**Arc welding robot arm, with pedestal, wire feeder and torch**

**Who and why**
- Fabrication shops that weld frames in batches. They run the cells and pay for repairs themselves.
- Hand welding of long seams is slow, and welders are scarce.

**Performance**
- Six axes, 10 kg payload, 2,010 mm reach from swivel axis to wrist centre
- Work lies 700 to 1,500 mm above the floor; reach there at least 1,750 mm
- Wrist moments: roll 22, bend 22, twist 9.8 N m
- Swivel a full 360°; roll ±130°; bend -80° to 120°; twist ±180°
- Speeds: swivel, shoulder and elbow 170°/s; roll and bend 360°/s; twist 540°/s
- Repeatability 0.1 mm

**Must fit**
- Floor: four M24 anchors on a 480 mm square
- Existing robot stands: four M16 on a 335 mm square
- Torch mounts: 62 mm spigot, eight M4 on a 56 mm circle
- Air-cooled MAG torch, 350 A, with a 26 mm cable
- Separate controller: 200 V servo outputs, 24 V brakes
- Argon at 4 bar

**Conditions**
- Two shifts, 0 to 45 °C, spatter and grinding dust
- People lean on cables: every outside cable support takes a 200 N pull
- ISO 10218-1; the swivel's end stop must hold at full load, speed and reach

**Upkeep**
- The shop's own fitters replace wear parts with hand tools
- All gears can be greased without dismantling
- Calibrated positions survive power-off and routine service

**Limits**
- At most 450 kg complete, for a 500 kg hoist
- Build cost at most €16,000, without controller
- 1,500 a year

---

**1. What the arm has to lift and stop**

The worst lift is the whole arm stretched level. With estimated masses, the moment about the shoulder is 9.81 × (38×0.35 + 40×0.8 + 19×1.48 + 5×1.86 + 10×2.08 + 4×0.7) = 1,040 N m, for lower arm, elbow, upper arm, wrist, payload (220 mm beyond the bend axis) and feeder.

The worst stop is a swivel at full reach. About 180 kg m² at 197°/s (3.44 rad/s) holds ½ × 180 × 3.44² = 1,065 J.

**2. Links and pedestal height**

The shoulder stands 150 mm ahead of the swivel axis. The lower arm is 760 mm. The wrist centre lies 1,082 mm forward of the elbow and 200 mm above it, which is 1,100 mm in a straight line: 150 + 760 + 1,100 = 2,010 mm.

A 600 mm pedestal puts the shoulder at 1,105 mm, in the middle of the work's height. At 700 and 1,500 mm the wrist still reaches 1,965 mm.

**3. The torch cable goes through the arm**

Outside the wrist, the cable would have to follow roll, bend and twist, and would catch on the work. So a 50 mm passage runs through upper arm, wrist and flange, with 12 mm round the 26 mm cable. The price is a large roll bearing and motors set beside the passage.

The feeder sits behind the elbow, close to the joint, where its weight costs little torque.

**4. Swivel: motor on the axis, cables round it**

A hollow reducer would let the harness rise straight up, but it costs more. A solid-centred cycloidal reducer of 121:1 with its motor on the axis is cheaper. The harness then lies in a doubled-back loop, in an 81 mm wide ring-shaped room in the base. The reducer's own bearings carry the turret. Peak torque is 2,100 N m, which reaches full speed in about 0.3 s (2,100 / 180 = 11.7 rad/s²).

A fixed stop would take away part of the full circle. Here a lug on the turret pushes a steel dog 25 mm along a groove. At 180° there are 2 mm left (25 - 10 - 13), or 0.5° at the lug. Beyond that a steel cup folds by 20 mm at about 44 kN: 880 J. Groove friction brings this to an estimated 1,200 J. The fitter then renews a turned cup. Base and turret are ductile iron because they take this blow.

The motor's rotor, 2.7 kg and 72 mm across, turns at 121 × 3.44 = 416 rad/s and holds about ½ × (½ × 2.7 × 0.036²) × 416² = 151 J. A motor still driving adds 2,100 × 0.020 / 0.24 = 175 J. With the arm's 1,065 J, the cup must take at least 1,391 J without friction; lug, dog and base have to be worked out for its force. This stronger cup, and the twist springs, welding cable loops and larger shoulder and elbow stops named at the end, are not yet in the model that follows, and must be made before its release.

**5. Shoulder and elbow: no balancer**

| Axis | Drive | Rated / peak, N m | Needed, N m |
|---|---|---|---|
| Shoulder | 1.8 kW, 161:1 | 1,108 / 2,450 | 1,040 |
| Elbow | 1.2 kW, 121:1 | 550 / 1,500 | about 330 |

A gas or spring balancer would relieve the shoulder, but it is one more part to buy and service. Instead, its reducer is a slow one: 141:1 would give 970 N m, 70 too few, and 161:1 gives 970 × 161 / 141 = 1,108 N m, at 186°/s at most. The controller holds the peak to 2,450 N m, twice the reducer's rated 1,225. The arms are A356 aluminium; iron at the same walls weighs 2.6 times as much, on a shoulder with only 68 N m to spare.

The lower arm hangs on the right of the turret and the shoulder motor lies on the left, so the motor comes off while the arm, once propped, stays on. Steel rings under the carrier screws protect the aluminium. Polyurethane buffers end both ranges.

**6. Roll: a gear pair round the passage**

The roll shaft has a 76 mm bore and turns in an 80 × 165 × 22 crossed roller bearing. A 200 W motor and a 50:1 strain wave unit drive it through 38 and 62 teeth at 100 mm centres.

Ground gears set to close centres would limit the play, but they cost more. These are hobbed, and a sprung half gear takes up the play: 6 × 88 N × 26.5 mm × 62/38 = 23 N m about roll, about the 22 N m load.

**7. Wrist: motors back in the fork**

Motors at the wrist would widen it and load the elbow. Two 150 W motors sit 360 and 425 mm from the bend axis and drive by 6 mm toothed belts.

- Bend: 80:1 strain wave unit, 27 N m rated for 22.
- Twist: mitre gears, a 12:1 planetary gearbox, then 17 and 78 teeth round the passage, 12 N m rated for 9.8. Springs hold 8 × 15 N × 32 mm = 3.8 N m.

The twist axis is coupled to bend through the mitre gears, and the controller corrects for it.

**8. Cables that flex**

- The main harness runs inside base and turret, loops past the shoulder, then runs in conduit through the lower arm and over the elbow.
- The wrist leads wind in three loose coils round a fixed 55 mm guide tube, which takes up ±150° of roll. The tube clears the shaft's bore by 10.5 mm.
- The welding cable runs outside in clamps, where it can be changed quickly.
- Silicone sleeves and a seal in the fork's crotch face the spatter. Argon runs in a 6 × 4 mm hose.

**9. How the pieces are made at 1,500 a year**

- **Large housings:** sand cast with cores, then milled. Patterns suit this volume; dies for pieces this large would be hard to pay back. Walls have draft, and reducer seats carry 3 mm of stock.
- **Shafts, flanges, bearing housings:** turned, so that their fits share one axis.
- **Gears:** 42CrMo4, hobbed and hardened.
- **Brackets and flat covers:** laser-cut steel, bent where needed.
- **Pedestal:** plate and 340 mm square tube. The whole is too tall for the mill, so the top plate is machined on a 240 mm head, which is then welded to the column.
- **Bought:** motors with brakes and absolute encoders, reducers, bearings, seals, belts, mitre gears, connectors, feeder, torch.

**10. Assembly and service**

1. Weld and paint the pedestal; press in its dowel and diamond pin.
2. Join turret, swivel reducer and base, laying the harness loop as they close. Fit the stop dog and bolt the base down.
3. Fit the shoulder reducer, both motors and the lower arm.
4. Build the elbow with its roll drive on the bench, then hang it on the arm and add the elbow motor.
5. Build tube, fork and wrist, fit and tension the belts, and bolt them to the roll shaft.
6. Push in the guide tube with the wrist leads.
7. Add torch, feeder and outside cables; grease, close the covers and set zero by the marks.

The main reducers, roll gears, bend reducer, mitre gears and ring gear have grease inlets and outlets; the twist gearbox has none. The roll strain wave unit would have to be taken apart for grease, so its motor adapter has an inlet on the left and an outlet below, and a shaft seal keeps the grease out of the motor. The encoder cell sits behind a side hatch, and its board takes a spare cell before the old one comes out.

A new belt or motor costs its axis the old zero. So the shop fixes a pointer in the welding cell and records the pose in which the torch's tip meets it. After the repair, the fitter turns that axis until the tip is back on the pointer, and stores the recorded angle.

An encoder lead is changed with its harness, which costs several axes their zero at once; one pointer can't tell these apart. But the encoders lose only their count of turns, and a motor's turn moves its joint by at least 360 / 161 = 2.2°, which the marks can tell. So the shop also records each encoder's reading at zero. The fitter sets each axis by its marks, turns it to the nearest place with that reading, and stores zero there.

**11. Check against the brief**

| Target | Verdict |
|---|---|
| Reach | Met: 2,010 mm; 1,965 mm at 700 and 1,500 mm height |
| 10 kg at full reach | Met for short lifts: 2,450 N m peak for 1,040. Not shown for continuous lifting at full stretch: 1,108 N m rated leaves 68 N m to spare on estimated masses without the cables, which must all be weighed; if that uses up the margin, the shoulder needs a stronger motor or a balancer |
| Wrist moments | Met: 35, 27 and 12 N m rated |
| Ranges | Met: 360°; ±150°; -90° to 135°; ±210° |
| Speeds | Set at 197, 180, 210, 410, 410 and 610°/s; motors stay below 4,900 and 5,700 rpm, limits 5,000 and 6,000. The shoulder's has the least room: 30 × 161 = 4,830 rpm. Under load: to be tested |
| Repeatability | To be tested; likely missed above 3.8 N m about twist |
| Anchors, stands, torch mount, controller supplies | Met: 26 mm holes for M24 on 480 mm; 18 mm holes for M16 on 335 mm; 62 mm spigot, eight M4 on 56 mm; 200 V motors, 24 V brakes |
| 350 A torch, argon | Provided for; heating and gas flow to be tested |
| 200 N on cable supports | Upper bracket met; cable post and lower bracket not shown, their stress has to be worked out. In 6 mm sheet the upper bracket would come to about 325 MPa of 355 at its top screw hole, for a pull sideways and down; it is 8 mm, which brings this to 325 × (6 / 8)² = 183 MPa. Bought clips: to be tested |
| Swivel stop, ISO 10218-1 | Missed: 1,216 against 1,200 J, and 1,391 J if the motor still drives; the stronger cup is to be tested. The standard's other clauses are still to be checked |
| Two shifts, heat, spatter, dust | To be tested |
| Hand-tool repairs | To be tested with fitters |
| Kept positions | Met through power-off (at least 2.4 Ah / 1 mA = 2,400 h) and a cell change; missed when a belt, motor or encoder lead is changed, after which that axis is set to zero again by its marks, and then by the pointer in the welding cell or, for a lead, by its encoder's recorded reading; how closely this restores the old zero is to be tested, and the buyer has yet to say whether it will do |
| Greasing without dismantling | Missed for the twist gearbox; met for the arm's other gears. Question to the buyer: may the twist gearbox be greased for life? If not, its inlet and outlet have to be worked out |
| Mass | Met by estimate: 405 kg of 450 |
| 1,500 a year | Processes chosen for it; machine and assembly hours not yet worked out |
| €16,000 | Not costed, which must be done before release; served by the solid-centred swivel reducer, no balancer, hobbed gears and sand castings |

Points still open, with the changes they need:

- Above 3.8 N m the twist pair shows its cut play, 0.08 / 39 rad = 0.12°, and its gearbox adds its own. An off-centre load may miss 0.1 mm. The half gear's springs must hold 9.8 N m, 39 N each instead of 15; their room, the load on the half gear's 3 mm wide teeth (9.8 / 0.039 = 251 N) and the gearbox's play have to be worked out.
- Bend at 22 N m and 410°/s asks 157 W before losses from a 150 W motor, so only briefly; how often has to be worked out.
- The welding cable flexes tightly at the ends of swivel and elbow travel. It is a wear part. Cracked insulation could burn someone leaning on it, so its loops must be lengthened to keep the maker's bend radius, yet stay clear of the arm and the work. Their length and path have to be worked out.
- Shoulder and elbow buffers stop a slow overrun, but not full speed: by the masses above, the shoulder holds ½ × 134 × 3.14² = 660 J. Over a buffer's whole 15 mm that is 44 kN, or 90 MPa on its 25 mm face, too much for polyurethane. Larger stops must be designed for both axes, also for the energy of the motors' rotors (another 224 J at the shoulder) and for motors that still drive, then tested at full speed. After such a crash they are replaced and the arm is inspected.

design.py (build123d, millimetres) builds the pieces and their assembly, and ends with product, the parts list, where each made piece names the folder of its shop programs. Its other words: bodies: what moves as one, the first standing still; joins: how the copies of a body hold; joints: a tree, each at 0 in the pose drawn; stops: copies that meet at the end of a range; couples: gears, screws, belts and cables; followers: pushed along until they touch; cables: drawn only; order: each copy with the way it comes from, and how far; show: about six seconds of the product at work; stands: false if it is held, hung or bolted down; mounted: what a wall, door or bench holds; pushed: stays until it is moved on; yearly: how many are made in a year; spec: the ratings, loads, sizes and flows of such a product; drives: what moves each axis; tools: tool points with their payload; unit: two parts of one bought reducer or screw; harnesses: wires and cables with their ends, holds and runs, cut to length. Part 1 of 5:

FILE: design.py
"""Six-axis hollow-arm arc welding robot, reach 2010, payload 10 kg, on its pedestal with wire feeder and torch.

Axes from the floor out: S swivel, L shoulder, U elbow, R arm roll, B wrist bend, T flange twist.
Each link has its own frame: x forward, y to the left, z up, with the lower arm upright and the upper arm level.
"""
import functools
import math
from collections import defaultdict, namedtuple
from contextlib import contextmanager

from build123d import *


# ---------------------------------------------------------------- axes
PEDESTAL_H = 600
SHOULDER_X, SHOULDER_Z = 150, 505
LOWER_ARM, ELBOW_RISE, UPPER_ARM, FLANGE_X = 760, 200, 1082, 100
POSE = {"S": 79, "L": -5, "U": 17, "R": 10, "B": 20, "T": 0}
RANGE = {"S": (-180, 180), "L": (-105, 155), "U": (-160, 86), "R": (-150, 150), "B": (-90, 135), "T": (-210, 210)}
SPEED = {"S": 197, "L": 180, "U": 210, "R": 410, "B": 410, "T": 610}

BASE = Pos(0, 0, PEDESTAL_H)
TURRET = BASE * Rot(0, 0, POSE["S"])
LOWER = TURRET * Pos(SHOULDER_X, 0, SHOULDER_Z) * Rot(0, POSE["L"], 0)
ELBOW = LOWER * Pos(0, 0, LOWER_ARM) * Rot(0, POSE["U"], 0)
UPPER = ELBOW * Pos(0, 0, ELBOW_RISE) * Rot(POSE["R"], 0, 0)
WRIST = UPPER * Pos(UPPER_ARM, 0, 0) * Rot(0, POSE["B"], 0)
HAND = WRIST * Rot(POSE["T"], 0, 0)


# A seat is a place on a face, with its z pointing out of the metal.
def facing(across, normal):
    return lambda x=0, y=0, z=0, turn=0: Location(Plane((x, y, z), across, normal)) * Rot(0, 0, turn)


up, down = facing((1, 0, 0), (0, 0, 1)), facing((1, 0, 0), (0, 0, -1))
left, right = facing((1, 0, 0), (0, 1, 0)), facing((1, 0, 0), (0, -1, 0))
fore, aft = facing((0, 1, 0), (1, 0, 0)), facing((0, 1, 0), (-1, 0, 0))
FLIP = Rot(180, 0, 0)


def ring(seat, circle, count, start=0):
    """Seats on a bolt circle; count may be a list of angles."""
    angles = [360 * k / count for k in range(count)] if isinstance(count, int) else count
    return [seat * Rot(0, 0, start + a) * Pos(circle / 2, 0) for a in angles]


def grid(seat, xs, ys):
    return [seat * Pos(x, y) for x in xs for y in ys]


def raised(seats, height):
    return [s * Pos(0, 0, height) for s in seats]


def flipped(seats):
    return [s * FLIP for s in seats]


def polar(radius, angle):
    return radius * math.cos(math.radians(angle)), radius * math.sin(math.radians(angle))


# ---------------------------------------------------------------- shop sizes and standard parts
DRAFT, STOCK, LEAD_IN, BACK_CUTTER = 1.1, 3, 0.5, 50
PILOT_PLAY, WIDE_PLAY, PRESS = 0.04, 0.12, 0.02  # on the diameter: turned or bored pilots, milled or hardened ones, press fits
PITCH = {3: 0.5, 4: 0.7, 5: 0.8, 6: 1, 8: 1.25, 10: 1.5, 12: 1.75, 16: 2}
CLEAR = {3: 3.4, 4: 4.5, 5: 5.5, 6: 6.6, 8: 9, 10: 11, 12: 13.5, 16: 18}
CAP_HEAD = {3: (5.5, 2.5), 4: (7, 3), 5: (8.5, 4), 6: (10, 5), 8: (13, 6), 10: (16, 8), 12: (18, 10), 16: (24, 14)}  # ISO 4762: head, key
CLIP_LUG, CLIP_REACH, CLIP_WIDE = 2, 10, 15
TRUNK_D, CONDUIT_D, MOTOR_LEADS_D, FEEDER_LEAD_D, WRIST_LEAD_D = 18, 22, 10, 8, 6
SADDLE_HOLES = ring(up(), TRUNK_D + 2 * CLIP_REACH, 2)
BUSH_WALLS, BUSH_GRIP = 6, 7
BUFFER_D, BUFFER_L, BUFFER_STUD = 25, 15, 12
OVERTRAVEL = 0.3  # degrees from the end of a range to its buffer
MARK_WIDE, MARK_DEEP = 1, 0.6

Servo = namedtuple("Servo", "flange pilot circle screw shaft reach stator brake encoder")
BIG_SERVO = Servo(130, 110, 145, 8, 22, 40, 131, 32, 42)
MID_SERVO = BIG_SERVO._replace(stator=86)
ROLL_SERVO = Servo(60, 50, 70, 4, 14, 30, 58, 28, 22)
WRIST_SERVO = Servo(40, 30, 46, 4, 8, 25, 58, 28, 22)
SERVO_FLANGE_T, ROLL_FLANGE_T = 12, 6
POWER_SOCKET = up(75, 0, 46)

# Cycloidal reducers; seat, rim and face are measured from the motor's flange
Reducer = namedtuple("Reducer", "outside body case_circle case_screw carrier out_circle out_screw seat rim face")
BIG_REDUCER = Reducer(221, 186, 204, 10, 160, 124, 12, 50, 74, 106)
MID_REDUCER = Reducer(183, 152, 168, 8, 130, 100, 10, 46, 66, 96)
REDUCER_START, DRIVE_WALL, CARRIER_PILOT, CARRIER_WEB = 26, 23, 6, 22
INPUT_SEAL, INPUT_SEAL_AT, INPUT_GEAR_END = (40, 62, 7), 17, 88
GREASE_CIRCLE, CARRIER_RING, PRESSURE_RING_T = 148, 48, 6

# The last stages of R and T run at standard centres with cut backlash, which a sprung half gear takes up
# The half is wound by half a tooth as it is pushed into mesh. Its springs lie half in it and half in the main gear, on a circle; cutter mills their pockets.
HalfGear = namedtuple("HalfGear", "module teeth bore width circle count start wire outer coils fitted cutter")
BACKLASH = 0.04  # off each gear, a module
HALF_GEAR_FLOAT, POCKET_SLACK = 0.05, 0.4

# ---------------------------------------------------------------- pedestal and base
FLOOR_PLATE, TOP_PLATE, PLATE_T = 560, 400, 20
COLUMN, COLUMN_WALL, COLUMN_R = 340, 8, 36
TOP_T = 18.5  # the top plate is faced to this after it is welded to the column's head
# The whole pedestal is too tall for the mill: the head is butt-welded to the column after the seat is cut, and that seam is dressed flush
COLUMN_HEAD_L = 240
COLUMN_L = PEDESTAL_H - PLATE_T - TOP_T - COLUMN_HEAD_L
TOP_FIXTURE_HOLES = ring(up(z=PLATE_T), 290, 8)
ANCHOR_SQUARE, FOOT, FOOT_T = 335, 375, 25
DRUM_R, DRUM_WALL, RIM_R, RIM_FLAT, BASE_H, BASE_FLOOR, POST_R = 193, 12, 226, 219, 184, 16, 100
BOX_X, BOX_FRONT, BOX_HALF, BOX_H, BOX_TOP = -305, -250, 90, 142, 216
COVER_SHEET, SHEET, PANEL_T, BRACKET_T, GANTRY_T = 2, 3, 4, 6, 8
BEND_R = {PANEL_T: 8, GANTRY_T: 16}
ANCHORS = grid(up(), *[(-ANCHOR_SQUARE / 2, ANCHOR_SQUARE / 2)] * 2)
# A round dowel places the base. Across the foot a diamond pin only clocks it: that pin is relieved toward the dowel and away from it
DiamondPin = namedtuple("DiamondPin", "d under length land waist shank_d shank_l")  # the head is f7, that much under its size
BASE_PIN, BASE_DOWEL_X, BASE_DOWEL_Y = DiamondPin(12, 0.025, 25, 2.5, 10, 8, 12), 138, 170
BASE_DOWELS = BASE_DOWEL, BASE_PIN_SEAT = up(-BASE_DOWEL_X, -BASE_DOWEL_Y), up(BASE_DOWEL_X, BASE_DOWEL_Y)
BASE_PIN_TURN = Rot(0, 0, math.degrees(math.atan2(BASE_DOWEL_Y, BASE_DOWEL_X)))
RIM_SCREWS = [Rot(0, 0, a) * fore(RIM_R, 0, BASE_H - 7) for a in (-85, -81)]  # keep the holes for a limit switch clean
RIM_SCALLOP, LEDGE_Z = Rot(0, 0, -116) * Pos(RIM_R - 4, 0, BASE_H) * Rot(0, -40, 0) * fore(), 161
S_MARK = Rot(0, 0, 125)
# The S stop: the turret's lug pushes a dog along a groove in the box, so that S reaches 180 both ways. Beyond that a steel cup on the dog lands and folds up
# by 20 at 44 kN; with the foot's friction that takes 1200 J. At full speed and reach the loaded arm has 1065 J and its motor's rotor 151 J, and a motor
# that still drives adds 175 J, 1391 J in all: this cup is too weak, and a stronger one must be made before release. A struck cup is renewed
S_LUG_R, S_LUG_HALF, S_LUG_ROOT_HALF, S_LUG_TIP = 247, 13, 46, 12
DOG_L, DOG_W, DOG_H, DOG_PLAY, DOG_TRAVEL = 32, 34, 54, 0.4, 25
DOG_HALF, DOG_REACH, GROOVE_R = 10, 14, 7
CUP_D, CUP_WALL, CUP_L, CUP_FLOOR = 25, 2, 33, 3
GROOVE_HALF = DOG_HALF + CUP_L + DOG_TRAVEL
DOG = up(-268, 0, BOX_TOP - DOG_H - DOG_PLAY)
DOG_FOOT = BASE_H - DOG.position.Z
DOG_CUPS = [seat(2, side * DOG_HALF, (DOG_FOOT + DOG_H) / 2) for seat, side in ((left, 1), (right, -1))]
STOP_LID = up((BOX_X + BOX_FRONT) / 2, 0, BOX_TOP)
STOP_LID_HOLES = grid(up(), (-20, 20), (-82, 82))
S_DRAIN, DRAIN_WALL = left(-20, DRUM_R + 2, 130), 22  # the S reducer's grease outlet
PANEL = aft(BOX_X, 0, 71)
PANEL_HOLES = grid(PANEL, (-81, 81), (-56, 56))
SOCKETS = grid(PANEL, (-48, 4), (6,))
SOCKET_PATTERN = grid(up(), (-16, 16), (-41.5, 41.5))  # rectangular connector, size 10 B
SOCKET_HOLES = [s * h for s in SOCKETS for h in SOCKET_PATTERN]
GAS_INLET, EARTH_STUD = PANEL * Pos(48, -26), PANEL * Pos(50, 61)
HATCH = left(-250, BOX_HALF, 74)
HATCH_HOLES = grid(HATCH, (-42, 42), (-42, 42))
BOARD_SIZE, BOARD_T, SPACER_H = (60, 38), 1.6, 8
BOARD = HATCH * FLIP * Pos(0, 20, SPACER_H)
BOARD_HOLES = grid(up(), (-25, 25), (-14, 14))
CELL_D, CELL_L = 14.5, 50
CELL_CLIP = HATCH * FLIP * Pos(0, -12) * Rot(0, 0, -90)
LOOP_R = 148  # the harness's doubled-back loop round the S reducer
BASE_CLIPS = [up(*polar(LOOP_R - TRUNK_D / 2 - CLIP_REACH, a), 24, a) for a in (140, 80, 20)]
POST_CLIP = aft(BOX_X - PANEL_T - BRACKET_T, 230, 322)

# ---------------------------------------------------------------- turret
TURRET_R, SKIRT_R, SKIRT_Z, DECK_Z, DECK_T, WALL_Z = 186, 200, 187, 280, 18, 368
CHEEK_Y, UPRIGHT_IN, UPRIGHT_OUT, SHOULDER_R = 150, -84, -98, 130
S_DRIVE = up(0, 0, DECK_Z - 2, 113)
S_OUTLET = S_DRIVE * down(z=3 - BIG_REDUCER.face - CARRIER_WEB, turn=15)
L_DRIVE = left(SHOULDER_X, -50, SHOULDER_Z, 180)
EYES = [up(-106, 129, WALL_Z - 2, -25), up(-114, -104, WALL_Z - 2, 50)]
L_MARK_TOP, L_MARK_FACE = 660, -66
L_MARK_SCREWS = [up(SHOULDER_X + x, L_MARK_FACE - 9, L_MARK_TOP - 1) for x in (-8, 8)]  # keep the holes for a zeroing gauge clean
SKIRT_SCREWS = [Rot(0, 0, a) * fore(SKIRT_R, 0, SKIRT_Z + 5.5) for a in (227, 235)]
DECK_HOLE, DECK_HOLE_D, TURRET_WINDOW = polar(LOOP_R - 6, 48), 40, (54, 326)
DECK_FIXTURE_HOLES = [up(x, y, DECK_Z) for x, y in ((-62, -142), (-15, -158), (95, -124), (134, 52), (35, 124), (-52, 122))]
DECK_COVER_HOLES, DECK_COVER_PLUG = [up(x, y, DECK_Z) for x, y in ((-119, 34), (-157, -72), (-142, 95))], up(-140, 6, DECK_Z + SHEET)
LOOP_CLIP = down(*polar(LOOP_R - TRUNK_D / 2 - CLIP_REACH, 18), 222, -18)
DECK_CLIPS = [up(128, 0, 322, 180), up(34, -140, 312, -15)]
GANTRY_X, GANTRY_Y, OUTRIGGER_X = -66, CHEEK_Y + 1, -135
GANTRY_HOLES = [left(-34, GANTRY_Y, z) for z in (272, 344)]
OUTRIGGER_HOLES = [aft(OUTRIGGER_X, -104, z) for z in (308, 336)]
GANTRY_SADDLES = [aft(GANTRY_X - GANTRY_T, 29, z, 180) for z in (553, 536)]
OUTRIGGER_SADDLE = aft(OUTRIGGER_X - BRACKET_T, -183, 325, -90)

# ---------------------------------------------------------------- lower arm
ARM_IN, ARM_OUT, ARM_PARTING, ARM_HALF, ARM_TOP_R, HUB_FACE = -130, -233, -148, 58, 90, -103
L_HUB = Pos(-SHOULDER_X, 0, -SHOULDER_Z) * L_DRIVE
U_DRIVE = left(0, -40, 0, -90)
U_HUB = Pos(0, 0, LOWER_ARM) * U_DRIVE
ARM_MOUTHS, MOUTH_HALF = [(126, 172), (548, 600)], 18  # where the harness goes in and out
ARM_CLIPS = [right(-20, -198, 100), right(-20, -196, 645)]
ARM_WELD_CLIPS = [right(-18, ARM_OUT - 3, z, 180) for z in (236, 496)]
LUG_SCREWS = [left(x, HUB_FACE - 1, 184) for x in (8, 21)]  # keep the holes for a zeroing gauge clean
# The L and U stops: a lug on the lower arm lands on a buffer at each end of the range
BUFFER_Y, L_STOP_R, L_LUG_HALF, U_STOP_R, U_LUG_HALF, U_LUG = -112.5, 198, 29, 122, 18, Rot(0, 194, 0)
L_BUFFERS = [Pos(SHOULDER_X, BUFFER_Y, SHOULDER_Z) * Rot(0, end + side * OVERTRAVEL, 0) * seat(side * (L_LUG_HALF + BUFFER_L), 0, L_STOP_R) * Rot(0, -DRAFT, 0)
             for end, side, seat in zip(RANGE["L"], (-1, 1), (fore, aft))]
U_BUFFERS = [Pos(0, BUFFER_Y) * Rot(0, side * OVERTRAVEL - end, 0) * U_LUG * seat(side * (U_LUG_HALF + BUFFER_L), 0, U_STOP_R) * Rot(0, -DRAFT, 0)
             for end, side, seat in zip(RANGE["U"], (1, -1), (aft, fore))]

# ---------------------------------------------------------------- elbow and roll drive
ELBOW_R, ELBOW_LEFT, ELBOW_RIGHT, NECK_RIGHT, NECK_TOP = 104, 6, -126, -75, 130
ROLL_R, ROLL_REAR, ROLL_FRONT, GEAR_CASE_R, GEAR_CASE_FRONT = 94, 165, 218, 58, 205
ROLL_MODULE, ROLL_PINION_Z, ROLL_GEAR_Z, ROLL_UNIT_RATIO = 2, 38, 62, 50
ROLL_CENTRES, ROLL_DRIVE_ANGLE = ROLL_MODULE * (ROLL_PINION_Z + ROLL_GEAR_Z) / 2, 45
ROLL_BEARING, ROLL_BEARING_X, ROLL_SEAL = (80, 165, 22), 208, (85, 105, 10)
ROLL_BORE, ROLL_SPIGOT = 76, 4
ROLL_INNER_CIRCLE, ROLL_OUTER_CIRCLE, ROLL_ROLLERS = 97, 148, (124, 8.8)
ROLL_BACK = aft(ROLL_REAR, 0, ELBOW_RISE)
ROLL_SEAT = fore(ROLL_BEARING_X, 0, ELBOW_RISE, -ROLL_DRIVE_ANGLE + 18)
R_DRIVE = ROLL_BACK * Pos(*polar(ROLL_CENTRES, ROLL_DRIVE_ANGLE))
ROLL_PORTS = [left(186, R_DRIVE.position.Y + GEAR_CASE_R - 3, 120), right(188, 2 - ROLL_R, ELBOW_RISE)]
DRIVE_COVER_T, ROLL_UNIT_T, ADAPTER_T, ROLL_UNIT_OUT, PINION_ROOM = 14, 17, 14, 11, 84
ROLL_UNIT_D, ROLL_UNIT_BODY, ROLL_UNIT_PILOT = 93, 72, 66
ADAPTER_PORTS = [Rot(0, 0, a) * fore((ROLL_UNIT_D - 1) / 2, 0, ADAPTER_T / 2) for a in (-12, 78)]  # the strain wave unit's grease inlet and outlet, beside the way of the drive cover's screws
DRIVE_COVER_HOLES = ring(up(), 103, 8, ROLL_DRIVE_ANGLE + 180)[1:]
ROLL_UNIT_HOLES = ring(up(), 82, 8, 22.5)
ROLL_PINION_HOLES = ring(up(), 38, 6)
ROLL_PINION_W, ROLL_GEAR_W, ROLL_GEAR_L, ROLL_GEAR_GAP = 12.5, 16, 30, 1.5  # the gap lies between the gear's end and the roll cover
ROLL_HALF = HalfGear(ROLL_MODULE, ROLL_PINION_Z, 20, 5, 53, 6, 27, 1.3, 7, 3.75, 10.5, 3)
ROLL_CIRCLIP, ROLL_HUB_END = (19, 1.2), ROLL_PINION_W + ROLL_HALF.width + 3  # DIN 471 for 20: groove and thickness
PINION_ROOM_DEEP = ROLL_UNIT_OUT + ROLL_PINION_W + ROLL_HALF.width + 1
DOME_H, DOME_SEAT, DOME_FLAT = 35, 30, 54
DOME_HOLES = ring(up(), 164, (-25, -90, -155, 155))
JUNCTION_Y = 54
JUNCTION = [(128, -27, 5), (150, -27, 16), (233, 50, 16), (233, 68, 5), (110, 68, 5)]
JUNCTION_HOLES = [left(x, JUNCTION_Y, z) for x, z in ((138, -18), (223, 59), (120, 59))]
FEEDER_PAD_Y = -11
FEEDER_PAD_HOLES = [left(x, FEEDER_PAD_Y, z) for x in (-78, -120) for z in (88, 116)]
ELBOW_GLAND, GLAND_HOLES = right(97, NECK_RIGHT, 101), grid(up(), (-23, 23), (0,))
ELBOW_BOSS_SCREW = aft(-109, -48, -28)
NECK_BUSHES = {"power": up(142, -20, NECK_TOP), "signal": up(142, -44, NECK_TOP), "feeder": up(94, -26, NECK_TOP)}
ENTRY, ENTRY_SIZE = left(121.5, JUNCTION_Y, 27, -11), 22  # where the U and R motors' leads leave the junction box

# ---------------------------------------------------------------- upper arm
TUBE_ROOT, TUBE_END, ROOT_R, ROOT_T, TUBE_WALL, TUBE_END_T = 243, 565, 86, 11, 6, 15
TUBE_TOP, TUBE_BOTTOM, TUBE_HALF = 59, -66, 55
ROOT_PILOT, FORK_PILOT, PASSAGE, GUIDE_D = 120, 96, 50, 55
GUIDE_FROM, CROTCH_X = 126, 850
TIES_X, TIED_AT = (180, 262), {"power": -120, "signal": -180}  # where the wrist's leads are tied to the guide tube
GUIDE_BUSH_D, GUIDE_BUSH_L, CROTCH_SEAT, CROTCH_HOLE, CROTCH_WALL = 60, 20, fore(CROTCH_X - 2), 62, 9
GUIDE_SCREW = left(0, PASSAGE / 2 + 25.2, DOME_H - 11)  # in the roll cover; its tip pins the guide tube, which stands still
ROOT_HOLES = ring(up(), 154, (15, 75, 105, 165, 195, 225, 315, 345))
ROOT_DOWEL = up(77, 0)
FORK_HOLES = ring(fore(TUBE_END + 3), 76, 6)
FORK_DOWEL = fore(TUBE_END + 3, 0, 38)
LEAD_HOLES, LEAD_HOLE_D = dict(zip(("power", "signal"), ring(fore(TUBE_END + 3), 76, (-90, -150)))), 16
TUBE_LIDS = [up(420, 0, TUBE_TOP), down(420, 0, TUBE_BOTTOM)]
TUBE_LID_HOLES = grid(up(), (-105, 0, 105), (-26, 26))
FORK_R, FORK_SLOPE, FORK_LENGTH, FORK_HALF, FORK_GAP, SIDE_COVER_H = 52, 6.5, 462, 82, 69, 14
FORK_SEAT, FORK_BOSS_D = 64.5, 80  # the wrist fits between two machined bosses
SIDES = [left(UPPER_ARM, FORK_HALF, 0, 180 - FORK_SLOPE), right(UPPER_ARM, -FORK_HALF, 0, 180 + FORK_SLOPE)]
SIDE_HOLES = grid(up(), (70, 180, 290, 400), (-46, 46)) + grid(up(), (-46, FORK_LENGTH + 46), (0,))
SIDE_SEAT, BELT_FLOOR = 5, FORK_GAP + 7

# Belt drives of T (left) and B (right)
BELT_PITCH, BELT_W, PULLEY_Z, BELT_Y, PULLEY_FROM, PULLEY_L = 3, 6, 32, 84, 79, 9.5
BELT_TEETH = {"T": 272, "B": 315}
BELT_SPAN = {axis: (teeth - PULLEY_Z) * BELT_PITCH / 2 for axis, teeth in BELT_TEETH.items()}
MOTOR_DROP, MOTOR_Y, INPUT_Y, INPUT_FLANGE_T = 54, 63, 72, 4
BELT_SLOPE = {axis: math.degrees(math.asin(MOTOR_DROP / span)) for axis, span in BELT_SPAN.items()}
INPUT = {"T": left(UPPER_ARM, INPUT_Y, 0, 180 - BELT_SLOPE["T"]), "B": right(UPPER_ARM, -INPUT_Y, 0, 180 + BELT_SLOPE["B"])}
WRIST_MOTOR = {axis: INPUT[axis] * Pos(BELT_SPAN[axis], 0, MOTOR_Y - INPUT_Y) for axis in INPUT}
MOTOR_PLATE, MOTOR_PLATE_HOLES, BELT_SLOT = (74, 44), grid(up(), (-29, 29), (-15, 15)), 3
MOTOR_WINDOW = (WRIST_SERVO.flange + BELT_SLOT + 5, WRIST_SERVO.flange + 5)  # milled 2.5 clear of the motor at either end of the slots
PLUG_WINDOW, PLUG_WINDOW_R = {"T": (298, 352), "B": (432, 458)}, 26  # from the B axis along the fork's middle line, in the wall opposite each motor
# The motors' sockets face along the fork, so that their leads stay behind its walls, away from the belts. They are tied beside bridges cast on the room's floor and rear wall
FORK_ROOM_R, FORK_ROOM_REAR, TIE_H = FORK_R - 6, TUBE_END + 28, 7
FORK_TIES = {f"{name} {end} tie": Pos(UPPER_ARM) * Rot(0, -FORK_SLOPE, 0) * Pos(-back, y, TIE_H - FORK_ROOM_R)
             for name, y in (("power", 24), ("signal", -2)) for end, back in (("rear", 460), ("front", 312))} | {"signal wall tie": fore(FORK_ROOM_REAR + TIE_H, -2, -61, 180)}
WRIST_MOTOR_HOLES = ring(up(), WRIST_SERVO.circle, 2, 45)
INPUT_PILOT, INPUT_HOLES, BEND_OUT_HOLES = 56, ring(up(), 66, 6), ring(up(), 44, 8, 22.5)
INPUT_BEARING, TRUNNION_BEARING, TRUNNION_Y = (8, 22, 7), (30, 42, 7), 56

# ---------------------------------------------------------------- wrist
WRIST_HALF, WRIST_CHEEK, WRIST_GAP, WRIST_R, WRIST_MOUTH, WRIST_FACE = 63.5, 65.5, 27, 66, 45, 70
BEND_SEAT, BEND_UNIT_D, BEND_UNIT_T, BEND_RATIO = right(0, -38, 0), 90, 18, 80
BEND_HOLES = ring(up(), 81, 8, 22.5)
TWIST_MODULE, TWIST_PINION_Z, TWIST_GEAR_Z, GEARBOX_RATIO, MITRE_Z = 1, 17, 78, 12, 20
TWIST_CENTRES = TWIST_MODULE * (TWIST_PINION_Z + TWIST_GEAR_Z) / 2
GEARBOX_SEAT, GEARBOX_D, GEARBOX_L = fore(58, TWIST_CENTRES, 0), 26, 33
PINION_AT, PINION_BEARING, PINION_BEARING_AT = 0.5, (8, 12, 8), WRIST_FACE - GEARBOX_SEAT.position.X
LOCK_SCREWS = [up(GEARBOX_SEAT.position.X - back, TWIST_CENTRES, 32) for back in (4, GEARBOX_L - 4)]  # they bear on the gearbox's solid end plates
MITRE_BACK = 15.5
TWIST_BEARING, TWIST_ROLLERS, TWIST_BEARING_X, TWIST_SEAL = (70, 86, 8), (77, 3), 81, (70, 78, 5)
INNER_SHOULDER, OUTER_SHOULDER = 73.5, 81  # each meets one ring of the T bearing only
TWIST_GEAR_X, TWIST_GEAR_W, TWIST_PINION_W, HOUSING_L, NOSE_L = 62, 7, 11, 16, 10
TWIST_HALF = HalfGear(TWIST_MODULE, TWIST_GEAR_Z, 55, 3, 64, 8, 11.25, 0.6, 3, 7.5, 8, 2.5)  # 8 x 15 N: 4 N m about T
TWIST_SNAP_RING = (53.8, 1.5, 2.3)  # flat snap ring SW 55: groove, thickness and width
HOUSING_HOLES, HOUSING_DOWELS, NOSE_HOLES = ring(up(), 116, 8, 22.5), ring(up(), 112, 2, 45), ring(up(), 102, 6, 30)
TWIST_GEAR_HOLES, T_MARK = ring(up(), 62, 8, 11.25), Rot(0, 0, -22.5)
GEAR_SEAL, GEAR_ROOM_X, GEAR_ROOM_D, GEAR_NECK_L = (55, 63, 5), 55, 83, 11
# One O-ring runs round the gear room and the gearbox's bore, in a clamped face; a second lies round the bearing, under the nose
HOUSING_RING, HOUSING_CORD = [(0, 0, GEAR_ROOM_D / 2 + 3.25), (TWIST_CENTRES, 0, GEARBOX_D / 2 + 2.25)], 1.5
HOUSING_GROOVE, NOSE_GROOVE = (2, 1.15), (2.7, 1.55)  # width and depth
NOSE_GAP, GEAR_GAP = 0.3, 0.4  # more than rings and seats stray together, so that the screws always clamp the bearing
# Grease inlets on top and outlets below: x, y, height and wall
WRIST_PORTS = {name: ([up(x, y, z), down(x, y, -z)], wall) for name, (x, y, z, wall) in {
    "mitre gear": (0, 45, 33, 14), "B reducer": (0, -33, 49, 19), "ring gear": (62, 0, WRIST_R - 2, 23)}.items()}
TOOL_PILOT, TOOL_HOLES = 62, ring(up(), 56, 8)
TOOL_DOWEL = ring(up(), 56, 1, 22.5)
SENSOR_HOLES, MOUNT_T, SENSOR_L = ring(up(), 84, 4, 45), 12, 42
SENSOR_PILOT, SENSOR_DOWEL = 44, ring(up(), 84, 1)
# The sensor's spigot centres it, and a diamond pin only clocks it: the pin is relieved toward the spigot and away from it
SENSOR_PIN = DiamondPin(4, 0.02, 5, 1, 3.2, 3, 5)

# ---------------------------------------------------------------- feeder and torch
SHELF_Z, FEEDER_PLATE_Z = 143, 164
FEEDER_FEET = [up(x, y, SHELF_Z) for x in (-138, -32) for y in (14, 38)]
FEEDER_CLIP = up(-172, -22, FEEDER_PLATE_Z, -90)
TORCH_BODY_L, NECK_STRAIGHT, NECK_R, NECK_BEND, NOZZLE_L = 112, 40, 90, 45, 75
TORCH = fore(FLANGE_X + MOUNT_T + SENSOR_L)
NECK = TORCH * Pos(0, 0, TORCH_BODY_L)
NOZZLE = NECK * Pos(0, -NECK_R, NECK_STRAIGHT) * Rot(NECK_BEND, 0, 0) * Pos(0, NECK_R, 10)

# ================================================================ outlines and bodies
def upward(edges):
    face = Face(Wire(edges))
    return face if face.normal_at().Z > 0 else Face(Wire([e.reversed() for e in reversed(edges)]))


def rounded(corners):
    """A flat outline through corners (u, v) or (u, v, radius)."""
    spots, bends = [Vector(c[:2]) for c in corners], []
    for k, corner in enumerate(corners):
        here, radius = spots[k], corner[2] if len(corner) > 2 else 0
        a, b = (spots[k - 1] - here).normalized(), (spots[(k + 1) % len(spots)] - here).normalized()
        half = math.radians(a.get_angle(b)) / 2
        leg = radius / math.tan(half)
        bends.append([here + a * leg, here + (a + b).normalized() * (radius / math.sin(half) - radius), here + b * leg] if radius else [here])
    return joined(bends)


def wrapped(circles):
    """A flat outline that runs anticlockwise round circles (u, v, radius); a negative radius is a hollow."""
    return joined(arcs_round(circles))


def arcs_round(circles):
    normals = []
    for (u, v, r), (u2, v2, r2) in zip(circles, circles[1:] + circles[:1]):
        normals.append(math.degrees(math.atan2(v2 - v, u2 - u) - math.acos((r - r2) / math.hypot(u2 - u, v2 - v))))
    bends = []
    for k, (u, v, r) in enumerate(circles):
        turn = (normals[k] - normals[k - 1]) % 360 - (360 if r < 0 else 0)
        bends.append([Vector(u, v) + Vector(polar(r, normals[k - 1] + turn * f)) for f in (0, 0.5, 1)])
    return bends


def joined(bends):
    edges = []
    for bend, after in zip(bends, bends[1:] + bends[:1]):
        if len(bend) == 3:
            edges.append(Edge.make_three_point_arc(*bend))
        if (after[0] - bend[-1]).length > 1e-5:
            edges.append(Edge.make_line(bend[-1], after[0]))
    return upward(edges)


def oblong(u0, u1, v0, v1, radius=0):
    return rounded([(u0, v0, radius), (u1, v0, radius), (u1, v1, radius), (u0, v1, radius)])


def disc(u, v, radius):
    return Face(Wire.make_circle(radius, Plane((u, v, 0))))


def prism(outline, axis, start, end):
    """The outline drawn along X (as y, z), Y (as x, z) or Z (as x, y)."""
    plane = {"X": Plane.YZ.offset(start), "Y": Plane.XZ.offset(-end), "Z": Plane.XY.offset(start)}[axis]
    return Solid.extrude(plane * outline, plane.z_dir * (end - start))


def tapered(outline, height, edge=0, draft=DRAFT):
    """The outline drawn up from z = 0 with draft, its top edge rounded."""
    with BuildPart() as body:
        extrude(outline, height, taper=draft)
        if edge:
            fillet(body.faces().sort_by(Axis.Z)[-1].edges(), edge)
    return body.part.solid()


def drafted(outline, y0, y1, parting=0, edge=0, draft=DRAFT):
    """A side outline (x, z) drawn from y0 to y1, with draft both ways from the mould's parting."""
    widest = min(max(parting, y0), y1)
    plane, halves = Plane.XZ.offset(-widest), []
    if y0 < widest:
        halves.append(plane * tapered(outline, widest - y0, min(edge, widest - y0 - 1), draft))
    if y1 > widest:
        halves.append(plane * tapered(outline, y1 - widest, min(edge, y1 - widest - 1), draft).mirror(Plane.XY))
    return halves[0].fuse(halves[1]) if len(halves) > 1 else halves[0]


def barrel(outline, axis, start, end, edge=0):
    """A prism along X or Z that lies in the parting y = 0; its end faces fall away to both sides as draft."""
    fall = 250 * math.tan(math.radians(DRAFT))
    roof = [(start, 0), (start + fall, -250), (end - fall, -250), (end, 0), (end - fall, 250), (start + fall, 250)]
    with BuildPart() as body:
        add(prism(outline, axis, start - 1, end + 1))
        add(prism(rounded(roof), "Z", -600, 600) if axis == "X" else prism(rounded([p[::-1] for p in roof]), "X", -600, 600), mode=Mode.INTERSECT)
        if edge:
            way = Vector(1, 0, 0) if axis == "X" else Vector(0, 0, 1)
            rim = [e for f in body.faces() if f.normal_at().dot(way) > 0.99 for e in f.edges() if abs(e.position_at(0.5).Y) > 1e-3]
            fillet(rim, edge)
    return body.part


def spun(profile):
    """A profile of (radius, z) or (radius, z, fillet) turned about Z."""
    return Solid.revolve(Plane.XZ * rounded(profile), 360, Axis.Z)


def chamfered(profile):
    """A turned profile of (diameter, z) or (diameter, z, chamfer), as (radius, z) points."""
    spots, points = [Vector(p[0] / 2, p[1]) for p in profile], []
    for k, p in enumerate(profile):
        ends = [spots[k] + (q - spots[k]).normalized() * p[2] for q in (spots[k - 1], spots[(k + 1) % len(spots)])] if len(p) > 2 else [spots[k]]
        points += [(e.X, e.Y) for e in ends]
    return points


def turned(profile):
    return spun(chamfered(profile))


def rod(d, start, end, seat=Pos()):
    return seat * Solid.make_cylinder(d / 2, end - start, Plane.XY.offset(start))


def sleeve(bore, outside, start, end):
    return turned([(bore, start), (outside, start), (outside, end), (bore, end)])


def bosses(seats, d, depth):
    """Cast bosses under seats, with stock on top."""
    return [s * Solid.make_cone(d / 2 + 0.05 * (depth + 2), d / 2, depth + 2, Plane.XY.offset(-depth)) for s in seats]


def buffer_lug(seat, root, length, sides=(-14.5, 14.5)):
    """The cast lug that a buffer is screwed into; it rises from a wall at y = root."""
    stand = root - BUFFER_Y
    foot = aft(stand, 0, stand * math.tan(math.radians(DRAFT)) - length / 2)
    return seat * Rot(0, DRAFT, 0) * foot * tapered(oblong(*sides, -length / 2, length / 2, 3), stand + BUFFER_D / 2, 1)


def gear_outline(module, teeth, backlash):
    """Involute teeth of 20 degrees, the first on +x."""
    pitch = module * teeth / 2
    base, root, tip = pitch * math.cos(math.radians(20)), pitch - 1.25 * module, pitch + module
    roll = lambda r: math.sqrt((r / base) ** 2 - 1) - math.acos(base / r)
    half = lambda r: math.degrees((math.pi * module / 2 - backlash) / (2 * pitch) + roll(pitch) - roll(max(r, base)))
    foot, bends = max(base, root), []
    for k in range(teeth):
        for side in (-1, 1):
            spot = lambda r: Vector(polar(r, 360 * k / teeth + side * half(r)))
            flank = ([[spot(root)]] if root < base else []) + [[spot(r) for r in (foot, (foot + tip) / 2, tip)]]
            bends += flank if side < 0 else [b[::-1] for b in flank[::-1]]
    return joined(bends)


def lash(size):
    """The angle by which a half gear's teeth stand ahead of its main gear's, so that the two fill the mate's gaps."""
    return math.degrees(4 * BACKLASH / size.teeth)


def free_length(size):
    return round(size.fitted + math.radians(180 / size.teeth - lash(size)) * size.circle / 2, 1)


def spring_seats(size, seat=Pos()):
    """The middles of a half gear's springs, which lie along y."""
    return ring(seat, size.circle, size.count, size.start)


# ================================================================ machined features
# Each is noted in FEATURES, with its sizes, for the machinist.
Feature = namedtuple("Feature", "kind name seats cutter sizes")
FEATURES = []


@contextmanager
def machining():
    """Cuts the features that are listed under it from the part that is being built."""
    FEATURES.clear()
    yield
    add([seat * f.cutter for f in FEATURES for seat in f.seats], mode=Mode.SUBTRACT, clean=False)


def machine(kind, name, seats, cutter, **sizes):
    FEATURES.append(Feature(kind, name, seats if isinstance(seats, list) else [seats], cutter, sizes))


def point(d):
    """Length of a 118 degree drill's point."""
    return d / 2 / math.tan(math.radians(59))


def faced(name, seats, length, width, corner, above=8):
    machine("face", name, seats, prism(oblong(-length / 2, length / 2, -width / 2, width / 2, corner), "Z", 0, above), length=length, width=width, corner=corner, above=above)


def bored(name, seats, d, depth, above=0, core=0, fit=False):
    """A round pocket; core is the hole that is there before, and a fit has a lead-in."""
    mouth = [(d / 2, -LEAD_IN), (d / 2 + LEAD_IN, 0)] if fit else [(d / 2, above)]
    machine("bore", name, seats, spun([(0, -depth), (d / 2, -depth), *mouth, (0, mouth[-1][1])]), d=d, depth=depth, above=above, core=core, fit=fit)


def spigot(name, seat, d, height, outside):
    """The face round a pilot, whose end is the seat."""
    profile = [(d / 2, -height), (outside / 2, -height), (outside / 2, 0), (d / 2 - LEAD_IN, 0), (d / 2, -LEAD_IN)]
    machine("spigot", name, seat, spun(profile), d=d, height=height, outside=outside)


def back_faced(name, seat, d, depth, through=0):
    """A flat on the far side of a wall, cut through its bore or round its rim."""
    machine("back", name, seat, rod(d, -depth - 6, -depth), d=d, depth=depth, through=through, width=6)


def zero_mark(axis, seat, length, above=0):
    """An engraved line along the seat's x; it lines up with its mate on the next link when the axis is at zero."""
    line = wrapped([(x, 0, MARK_WIDE / 2) for x in (-length / 2, length / 2)])
    machine("mark", f"{axis} zero mark", seat, prism(line, "Z", -MARK_DEEP, above), length=length, above=above)


def seal_groove(name, seat, circles, width, depth):
    """An O-ring's groove in a face, round circles (u, v, radius)."""
    outside, inside = (wrapped([(u, v, r + side * width / 2) for u, v, r in circles]) for side in (1, -1))
    machine("track", name, seat, prism(Face(outside.outer_wire(), [inside.outer_wire()]), "Z", -depth, 0), circles=circles, width=width, depth=depth)


def ring_groove(name, seat, root, width):
    """A turned groove for a retaining ring; it runs from the seat toward the shaft's end."""
    machine("groove", name, seat, sleeve(root, root + 4, 0, width), root=root, width=width)


def spring_pockets(size, seats):
    """Each spring presses on the end of its pocket that lies toward the seat's -y."""
    length, depth = free_length(size) + POCKET_SLACK, size.outer / 2 + 0.1
    faced("spring pockets", [s * Pos(0, (length - size.fitted) / 2, -depth) for s in seats], size.outer + size.cutter, length, size.cutter / 2, depth)


def drilled(name, seats, d, depth, above=0):
    machine("drill", name, seats, spun([(0, -depth - point(d)), (d / 2, -depth), (d / 2, above), (0, above)]), d=d, depth=depth, above=above)


def jig_drilled(name, seats, d, depth):
    """Holes that come first; the work is screwed to the mill's fixture by them."""
    machine("jig", name, seats, spun([(0, -depth - point(d)), (d / 2, -depth), (d / 2, 0), (0, 0)]), drill=d, deeper=depth - point(d))


def sunk(name, seats, d, depth, above=0):
    """Counterbores and spot faces."""
    machine("sink", name, seats, rod(d, -depth, above), d=d, depth=depth, above=above)


def stepped(kind, name, seats, d, depth, drill, deeper, **sizes):
    cutter = spun([(0, -deeper - point(drill)), (drill / 2, -deeper), (drill / 2, -depth), (d / 2, -depth), (d / 2, 0), (0, 0)])
    machine(kind, name, seats, cutter, d=d, depth=depth, drill=drill, deeper=deeper, **sizes)


def tapped(name, seats, d, depth, pitch=None):
    pitch = pitch or PITCH[d]
    stepped("tap", name, seats, d, depth, round(d - pitch + 0.01, 1), depth + 2 * pitch, pitch=pitch)


def reamed(name, seats, d, depth):
    stepped("ream", name, seats, d, depth, round(d) - 0.2, depth + 1.5)


def pierce(seats, d, start, end):
    """Plain holes of bought and laser-cut pieces."""
    add([rod(d, start, end, s) for s in seats], mode=Mode.SUBTRACT)


def motor_holes(drive, size):
    return ring(drive, size.circle, 4, 45)


def case_holes(drive, size):
    return ring(drive * FLIP * Pos(0, 0, size.seat), size.case_circle, 16, 11.25)


def carrier_holes(drive, size):
    return ring(drive * FLIP * Pos(0, 0, size.face), size.out_circle, 12)


def carrier_dowel(drive, size):
    return ring(drive * FLIP * Pos(0, 0, size.face), size.out_circle - 36, 1, 15)


def pressure_ring_d(size):
    return size.out_circle - 2 * size.out_screw - 4, size.out_circle + 2 * size.out_screw + 4


def grease_ports(drive):
    return ring(drive, GREASE_CIRCLE, 2, 90)


def hub_port(drive, size):
    return drive * FLIP * Pos(0, 0, size.face + CARRIER_WEB)


def grease_holes(axis, seats, wall):
    stepped("tap", f"{axis} grease ports", seats, 10, 11, 9, wall + 2.5, pitch=1)


def grease_ways(name, seats, wall):
    """The wrist's small inlets and outlets."""
    sunk(f"{name} grease screw seats", seats, 11, 0, above=4)
    stepped("tap", f"{name} grease ports", seats, 6, 9, 5, wall + 1, pitch=PITCH[6])


def drive_room(size):
    """The cored room for a reducer and its input gear."""
    r = size.body / 2 - STOCK
    return spun([(0, 12), (50, 12), (48, -4), (20, -4), (20, -DRIVE_WALL - STOCK), (r, -DRIVE_WALL - STOCK, 3), (r, -size.seat - 12), (0, -size.seat - 12)])


def drive_seat(axis, drive, size):
    """Seats for a main motor on one side of a wall, and for its reducer's case on the other."""
    case = drive * FLIP * Pos(0, 0, size.seat)
    bored(f"{axis} motor face", drive, 166, 0, above=8, core=96)
    bored(f"{axis} motor pilot", drive, BIG_SERVO.pilot, 7, core=40, fit=True)
    bored(f"{axis} input seal seat", drive * Pos(0, 0, -7), INPUT_SEAL[1], INPUT_SEAL_AT - 7, core=40, fit=True)
    bored(f"{axis} input gear way", drive * Pos(0, 0, -INPUT_SEAL_AT), 48, 10, core=40)
    tapped(f"{axis} motor screws", motor_holes(drive, BIG_SERVO), BIG_SERVO.screw, 15.5)
    grease_holes(axis, grease_ports(drive), DRIVE_WALL)
    bored(f"{axis} reducer pilot", case, size.body, size.seat - DRIVE_WALL, core=40, fit=True)
    tapped(f"{axis} reducer screws", case_holes(drive, size), size.case_screw, 19)

def carrier_seat(axis, drive, size):
    """The pilot, dowel and screw holes by which a link is held on a reducer's carrier."""
    bored(f"{axis} carrier pilot", drive * Pos(0, 0, CARRIER_PILOT - size.face), size.carrier, CARRIER_PILOT, fit=True)
    drilled(f"{axis} carrier screws", flipped(carrier_holes(drive, size)), CLEAR[size.out_screw], CARRIER_WEB + 5)
    reamed(f"{axis} carrier dowel", flipped(carrier_dowel(drive, size)), 8.02, 11)


def clip_seats(seats):
    bored("cable clip seat", seats, 22, 0, above=3)
    tapped("cable clip screws", seats, 6, 14)


# ================================================================ pedestal
def make_floor_plate():
    with BuildPart() as plate:
        with BuildSketch():
            RectangleRounded(FLOOR_PLATE, FLOOR_PLATE, 20)
            Circle(100, mode=Mode.SUBTRACT)
            with GridLocations(FLOOR_PLATE - 80, FLOOR_PLATE - 80, 2, 2):
                Circle(13, mode=Mode.SUBTRACT)  # floor anchors M24
        extrude(amount=PLATE_T)
    return plate.part


def make_column(length):
    with BuildPart() as column:
        with BuildSketch():
            RectangleRounded(COLUMN, COLUMN, COLUMN_R)
            RectangleRounded(COLUMN - 2 * COLUMN_WALL, COLUMN - 2 * COLUMN_WALL, COLUMN_R - COLUMN_WALL, mode=Mode.SUBTRACT)
        extrude(amount=length)
    return column.part


def top_plate_blank():
    with BuildPart() as plate:
        with BuildSketch():
            RectangleRounded(TOP_PLATE, TOP_PLATE, 10)
            Circle(90, mode=Mode.SUBTRACT)  # vent
        extrude(amount=PLATE_T)
    return plate.part


def make_top_plate():
    with BuildPart() as plate, machining():
        add(top_plate_blank())
        jig_drilled("fixture holes", TOP_FIXTURE_HOLES, 8, PLATE_T + 3)
        jig_drilled("room for the fixture screws' heads", TOP_FIXTURE_HOLES, 14, 7)
        faced("robot's seat", up(z=TOP_T), TOP_PLATE + 170, TOP_PLATE + 20, 40, PLATE_T - TOP_T)
        tapped("robot anchors", raised(ANCHORS, TOP_T), 16, TOP_T + 5)
        reamed("robot dowel", raised([BASE_DOWEL], TOP_T), 12, 12)
        reamed("diamond pin", raised([BASE_PIN_SEAT], TOP_T), BASE_PIN.shank_d - PRESS / 2, BASE_PIN.shank_l + 1)
    return plate.part


# ================================================================ base
@functools.cache
def base_skin():
    half, ridge = FOOT / 2, FOOT / 2 + 3.6
    with BuildSketch() as rim:
        Circle(RIM_R)
        Rectangle(2 * RIM_FLAT, 2 * RIM_FLAT, rotation=45, mode=Mode.INTERSECT)  # flats over the anchors
    with BuildPart() as skin:
        add(barrel(rounded([(half, -half, 20), (ridge, 0, 200), (half, half, 20), (-half, half, 20), (-ridge, 0, 200), (-half, -half, 20)]), "Z", -5.5, FOOT_T + 5.5, 3))
        add(spun([(0, 10), (DRUM_R, 10), (DRUM_R, 160, 10), (DRUM_R + 10, 171), (0, 171)]).rotate(Axis.Z, 180))
        add(barrel(disc(0, 0, DRUM_R + 4), "Z", -5.8, FOOT_T + 7, 3))
        add(barrel(rim.face(), "Z", 162, BASE_H + 7))
        add(drafted(rounded([(BOX_X - 5, -5, 4), (-150, -5), (-150, BOX_H), (BOX_FRONT, BOX_H, 5), (BOX_FRONT, BOX_TOP + 5, 3), (BOX_X - 5, BOX_TOP + 5, 3)]), -BOX_HALF, BOX_HALF - 1, edge=2))
        add(barrel(rounded([(-228, 3 - BOX_HALF), (-176, -BOX_HALF - 4, 70), (-145, -124), (-145, 3 - BOX_HALF)]), "Z", -4.5, BOX_H - 0.5))  # blend from the box into the drum
        add(drafted(rounded([(BOX_FRONT - 6, BOX_H - 6), (21 - DRUM_R, BOX_H - 6), (21 - DRUM_R, BASE_H - 0.5), (BOX_FRONT - 0.5, BASE_H - 0.5, 14), (BOX_FRONT - 0.5, BASE_H + 20),
                             (BOX_FRONT - 6, BASE_H + 20)]), 14 - BOX_HALF, BOX_HALF - 14))  # ties the stop's groove to the drum and the rim
        add(drafted(oblong(BOX_FRONT - 8, BOX_FRONT + 24, BOX_H - 8, LEDGE_Z, 3), 1 - BOX_HALF, BOX_HALF - 2, edge=2))  # ledge at the foot of the stop's box
        add(RIM_SCALLOP * prism(oblong(-60, 60, -30, 30), "Z", 0, 20), mode=Mode.SUBTRACT)  # bevel on the rim's edge
        add([drafted(oblong(x - 17, x + 17, -1.5, FOOT_T + 1, 2), -DRUM_R - 3, 5 - half, edge=2) for x in (-56, 56)])  # pads on the foot
        add(HATCH * Pos(0, 0, -3) * tapered(oblong(-50, 50, -50, 50, 8), 6, draft=5))
        add(bosses([S_DRAIN], 22, 8))
    return skin.part


@functools.cache
def base_casting():
    inside, top = DRUM_R - DRUM_WALL, S_DRIVE.position.Z - BIG_REDUCER.face
    post, web, pilot = top + CARRIER_PILOT + STOCK, top - CARRIER_WEB, BIG_REDUCER.carrier / 2 - STOCK
    with BuildPart() as casting:
        add(base_skin())
        # the harness's ring-shaped room, the hollow post that carries the reducer, and the connector box
        add(spun([(0, top + STOCK), (pilot, top + STOCK, 3), (pilot, post), (POST_R, post), (POST_R, BASE_FLOOR, 10), (inside, BASE_FLOOR, 10), (inside, 210), (0, 210)]), mode=Mode.SUBTRACT)
        add(spun([(0, -20), (POST_R - 14, -20), (POST_R - 16, web - STOCK, 6), (50, web - STOCK), (48, web + 2), (0, web + 2)]), mode=Mode.SUBTRACT)
        add(prism(oblong(-74, 74, BASE_FLOOR + 2, BOX_H - 12, 10), "X", BOX_X - 10, -140), mode=Mode.SUBTRACT)
        add(prism(oblong(BOX_X + 14, BOX_FRONT - 14, 100, DOG.position.Z - 18, 8), "Y", -GROOVE_HALF, GROOVE_HALF), mode=Mode.SUBTRACT)
        add(prism(oblong(BOX_FRONT + 16, -DRUM_R - 2, 100, BASE_H - 20, 8), "Y", 8 - GROOVE_HALF, GROOVE_HALF - 8), mode=Mode.SUBTRACT)
        add(DOG * prism(oblong(STOCK - DOG_W / 2, DOG_W / 2 - STOCK, STOCK - GROOVE_HALF, GROOVE_HALF - STOCK, 8), "Z", STOCK, DOG_H + 15), mode=Mode.SUBTRACT)
        add(rod(24, -DRUM_R + 70, -DRUM_R + POST_R + 5, S_DRAIN), mode=Mode.SUBTRACT)  # way for the drain hose
        add(rod(26, -DRAIN_WALL, -8, S_DRAIN))
        add(HATCH * prism(oblong(-35, 35, -44, 44, 6), "Z", -24, 6), mode=Mode.SUBTRACT)
        add(bosses(BASE_CLIPS, 16, 10))
    return casting.part


def make_base():
    top = S_DRIVE.position.Z - BIG_REDUCER.face
    with BuildPart() as base, machining():
        add(base_casting())
        jig_drilled("rim fixture holes", ring(up(z=BASE_H + 8), 424, (12, 78, 102, -12, -78, -102)) + ring(up(z=BASE_H + 8), 436, (153, -153)), 8, 36)
        jig_drilled("floor fixture holes", ring(down(z=-6), 236, 6, 10), 8, 28)
        faced("mounting face", down(-55), 620, 440, 40, 6)
        bored("carrier screw seat", down(z=top - CARRIER_WEB), 150, 0, above=4, core=96)
        drilled("anchor holes", flipped(ANCHORS), CLEAR[16], FOOT_T + 6)
        reamed("dowel holes", flipped(BASE_DOWELS), 12.02, FOOT_T + 4)
        sunk("drain elbow's seat", S_OUTLET, 18, 0, above=3)
        grease_holes("S", S_OUTLET, CARRIER_WEB)
        bored("rim", up(z=BASE_H), 2 * RIM_R + 6, 0, above=8, core=2 * (DRUM_R - DRUM_WALL))
        bored("top of the post", up(z=top + CARRIER_PILOT), 2 * POST_R + 6, 0, above=4)
        carrier_seat("S", S_DRIVE, BIG_REDUCER)
        sunk("anchor seats", raised(ANCHORS, FOOT_T), 32, 0, above=5)
        clip_seats(BASE_CLIPS)
        zero_mark("S", S_MARK * up(RIM_FLAT - 4, 0, BASE_H), 10)
        faced("stop lid face", STOP_LID * Rot(0, 0, 90), 320, 64, 31.5, 6)
        faced("dog's groove", DOG * Rot(0, 0, 90), 2 * GROOVE_HALF, DOG_W + DOG_PLAY, GROOVE_R, DOG_H + DOG_PLAY)
        faced("way for the dog's nose", DOG * up(DOG_W / 2 + 4, 0, DOG_FOOT - 2.5, 90), 2 * GROOVE_HALF, 22, GROOVE_R, BOX_TOP - BASE_H + 2.5)
        tapped("stop lid screws", [STOP_LID * h for h in STOP_LID_HOLES], 4, 10)
        tapped("rim screws", RIM_SCREWS, 5, 10)
        sunk("drain plug seat", S_DRAIN, 24, 0, above=3)
        tapped("drain port", S_DRAIN, 10, DRAIN_WALL + 2, 1)
        faced("connector face", aft(BOX_X, 0, 109), 360, 250, 40, 6)
        tapped("connector plate and earth screws", PANEL_HOLES + [EARTH_STUD], 5, 13)
        faced("battery hatch face", HATCH * Pos(-34, 0), 180, 112, 25, 4)
        tapped("battery hatch screws", HATCH_HOLES, 4, 10)
    return base.part


def stop_dog_blank():
    return prism(oblong(-DOG_W / 2, DOG_W / 2 + DOG_REACH, -DOG_L / 2, DOG_L / 2), "Z", 0, DOG_H)


def make_stop_dog():
    with BuildPart() as dog, machining():
        add(stop_dog_blank())
        faced("step under the nose", down((DOG_W + DOG_REACH) / 2 + 10, 0, DOG_FOOT + 1, 90), DOG_L + 40, DOG_REACH + 20, 9, DOG_FOOT + 1)
        faced("flanks of the blade", [up(DOG_REACH / 2, side * (DOG_HALF + 14), DOG_FOOT) for side in (-1, 1)], DOG_W + DOG_REACH + 40, 28, 9, DOG_H - DOG_FOOT)
        tapped("cup screws", DOG_CUPS[0], 6, 2 * DOG_HALF + 2)
    return dog.part


CUP_BLANK = [(0, 0), (CUP_D, 0, 0.3), (CUP_D, CUP_L, 1), (0, CUP_L)]


def make_crush_cup():  # the chamfer on its rim starts the first fold
    with BuildPart() as cup, machining():
        add(turned(CUP_BLANK))
        drilled("screw hole", up(z=CUP_L), CLEAR[6], CUP_L + 1)
        sunk("bore", up(z=CUP_L), CUP_D - 2 * CUP_WALL, CUP_L - CUP_FLOOR)
    return cup.part


def make_stop_lid():
    with BuildPart() as lid:
        with BuildSketch():
            RectangleRounded(BOX_FRONT - BOX_X - 1, 2 * BOX_HALF - 2, 3)
        extrude(amount=COVER_SHEET)
        pierce(STOP_LID_HOLES, CLEAR[4], -1, 4)
    return lid.part


def connector_plate_blank():
    with BuildPart() as plate:
        with BuildSketch(Plane(PANEL)):
            RectangleRounded(2 * BOX_HALF, BOX_H - 4, 5)
        extrude(amount=PANEL_T)
        add([s * prism(oblong(-18, 18, -33, 33, 3), "Z", 0, PANEL_T) for s in SOCKETS], mode=Mode.SUBTRACT)
        pierce(PANEL_HOLES + [EARTH_STUD], CLEAR[5], 0, PANEL_T)
        pierce([GAS_INLET], 10.5, 0, PANEL_T)
    return plate.part


def make_connector_plate():
    with BuildPart() as plate, machining():
        add(connector_plate_blank())
        tapped("socket screws", raised(SOCKET_HOLES, PANEL_T), 4, PANEL_T + 2)
    return plate.part


def battery_hatch_blank():
    with BuildPart() as hatch:
        with BuildSketch(Plane(HATCH)):
            RectangleRounded(98, 98, 7)
        extrude(amount=PANEL_T)
        pierce(HATCH_HOLES, CLEAR[4], 0, PANEL_T)
    return hatch.part


def make_battery_hatch():
    with BuildPart() as hatch, machining():
        add(battery_hatch_blank())
        tapped("board spacers", raised([BOARD * h for h in BOARD_HOLES], -SPACER_H), 3, PANEL_T + 2)
        tapped("cell clip", CELL_CLIP, 4, PANEL_T + 2)
    return hatch.part


def make_battery_board():
    with BuildPart() as board:
        with BuildSketch():
            Rectangle(*BOARD_SIZE)
        extrude(amount=BOARD_T)
        pierce(BOARD_HOLES, 3.2, -1, 3)
    return board.part
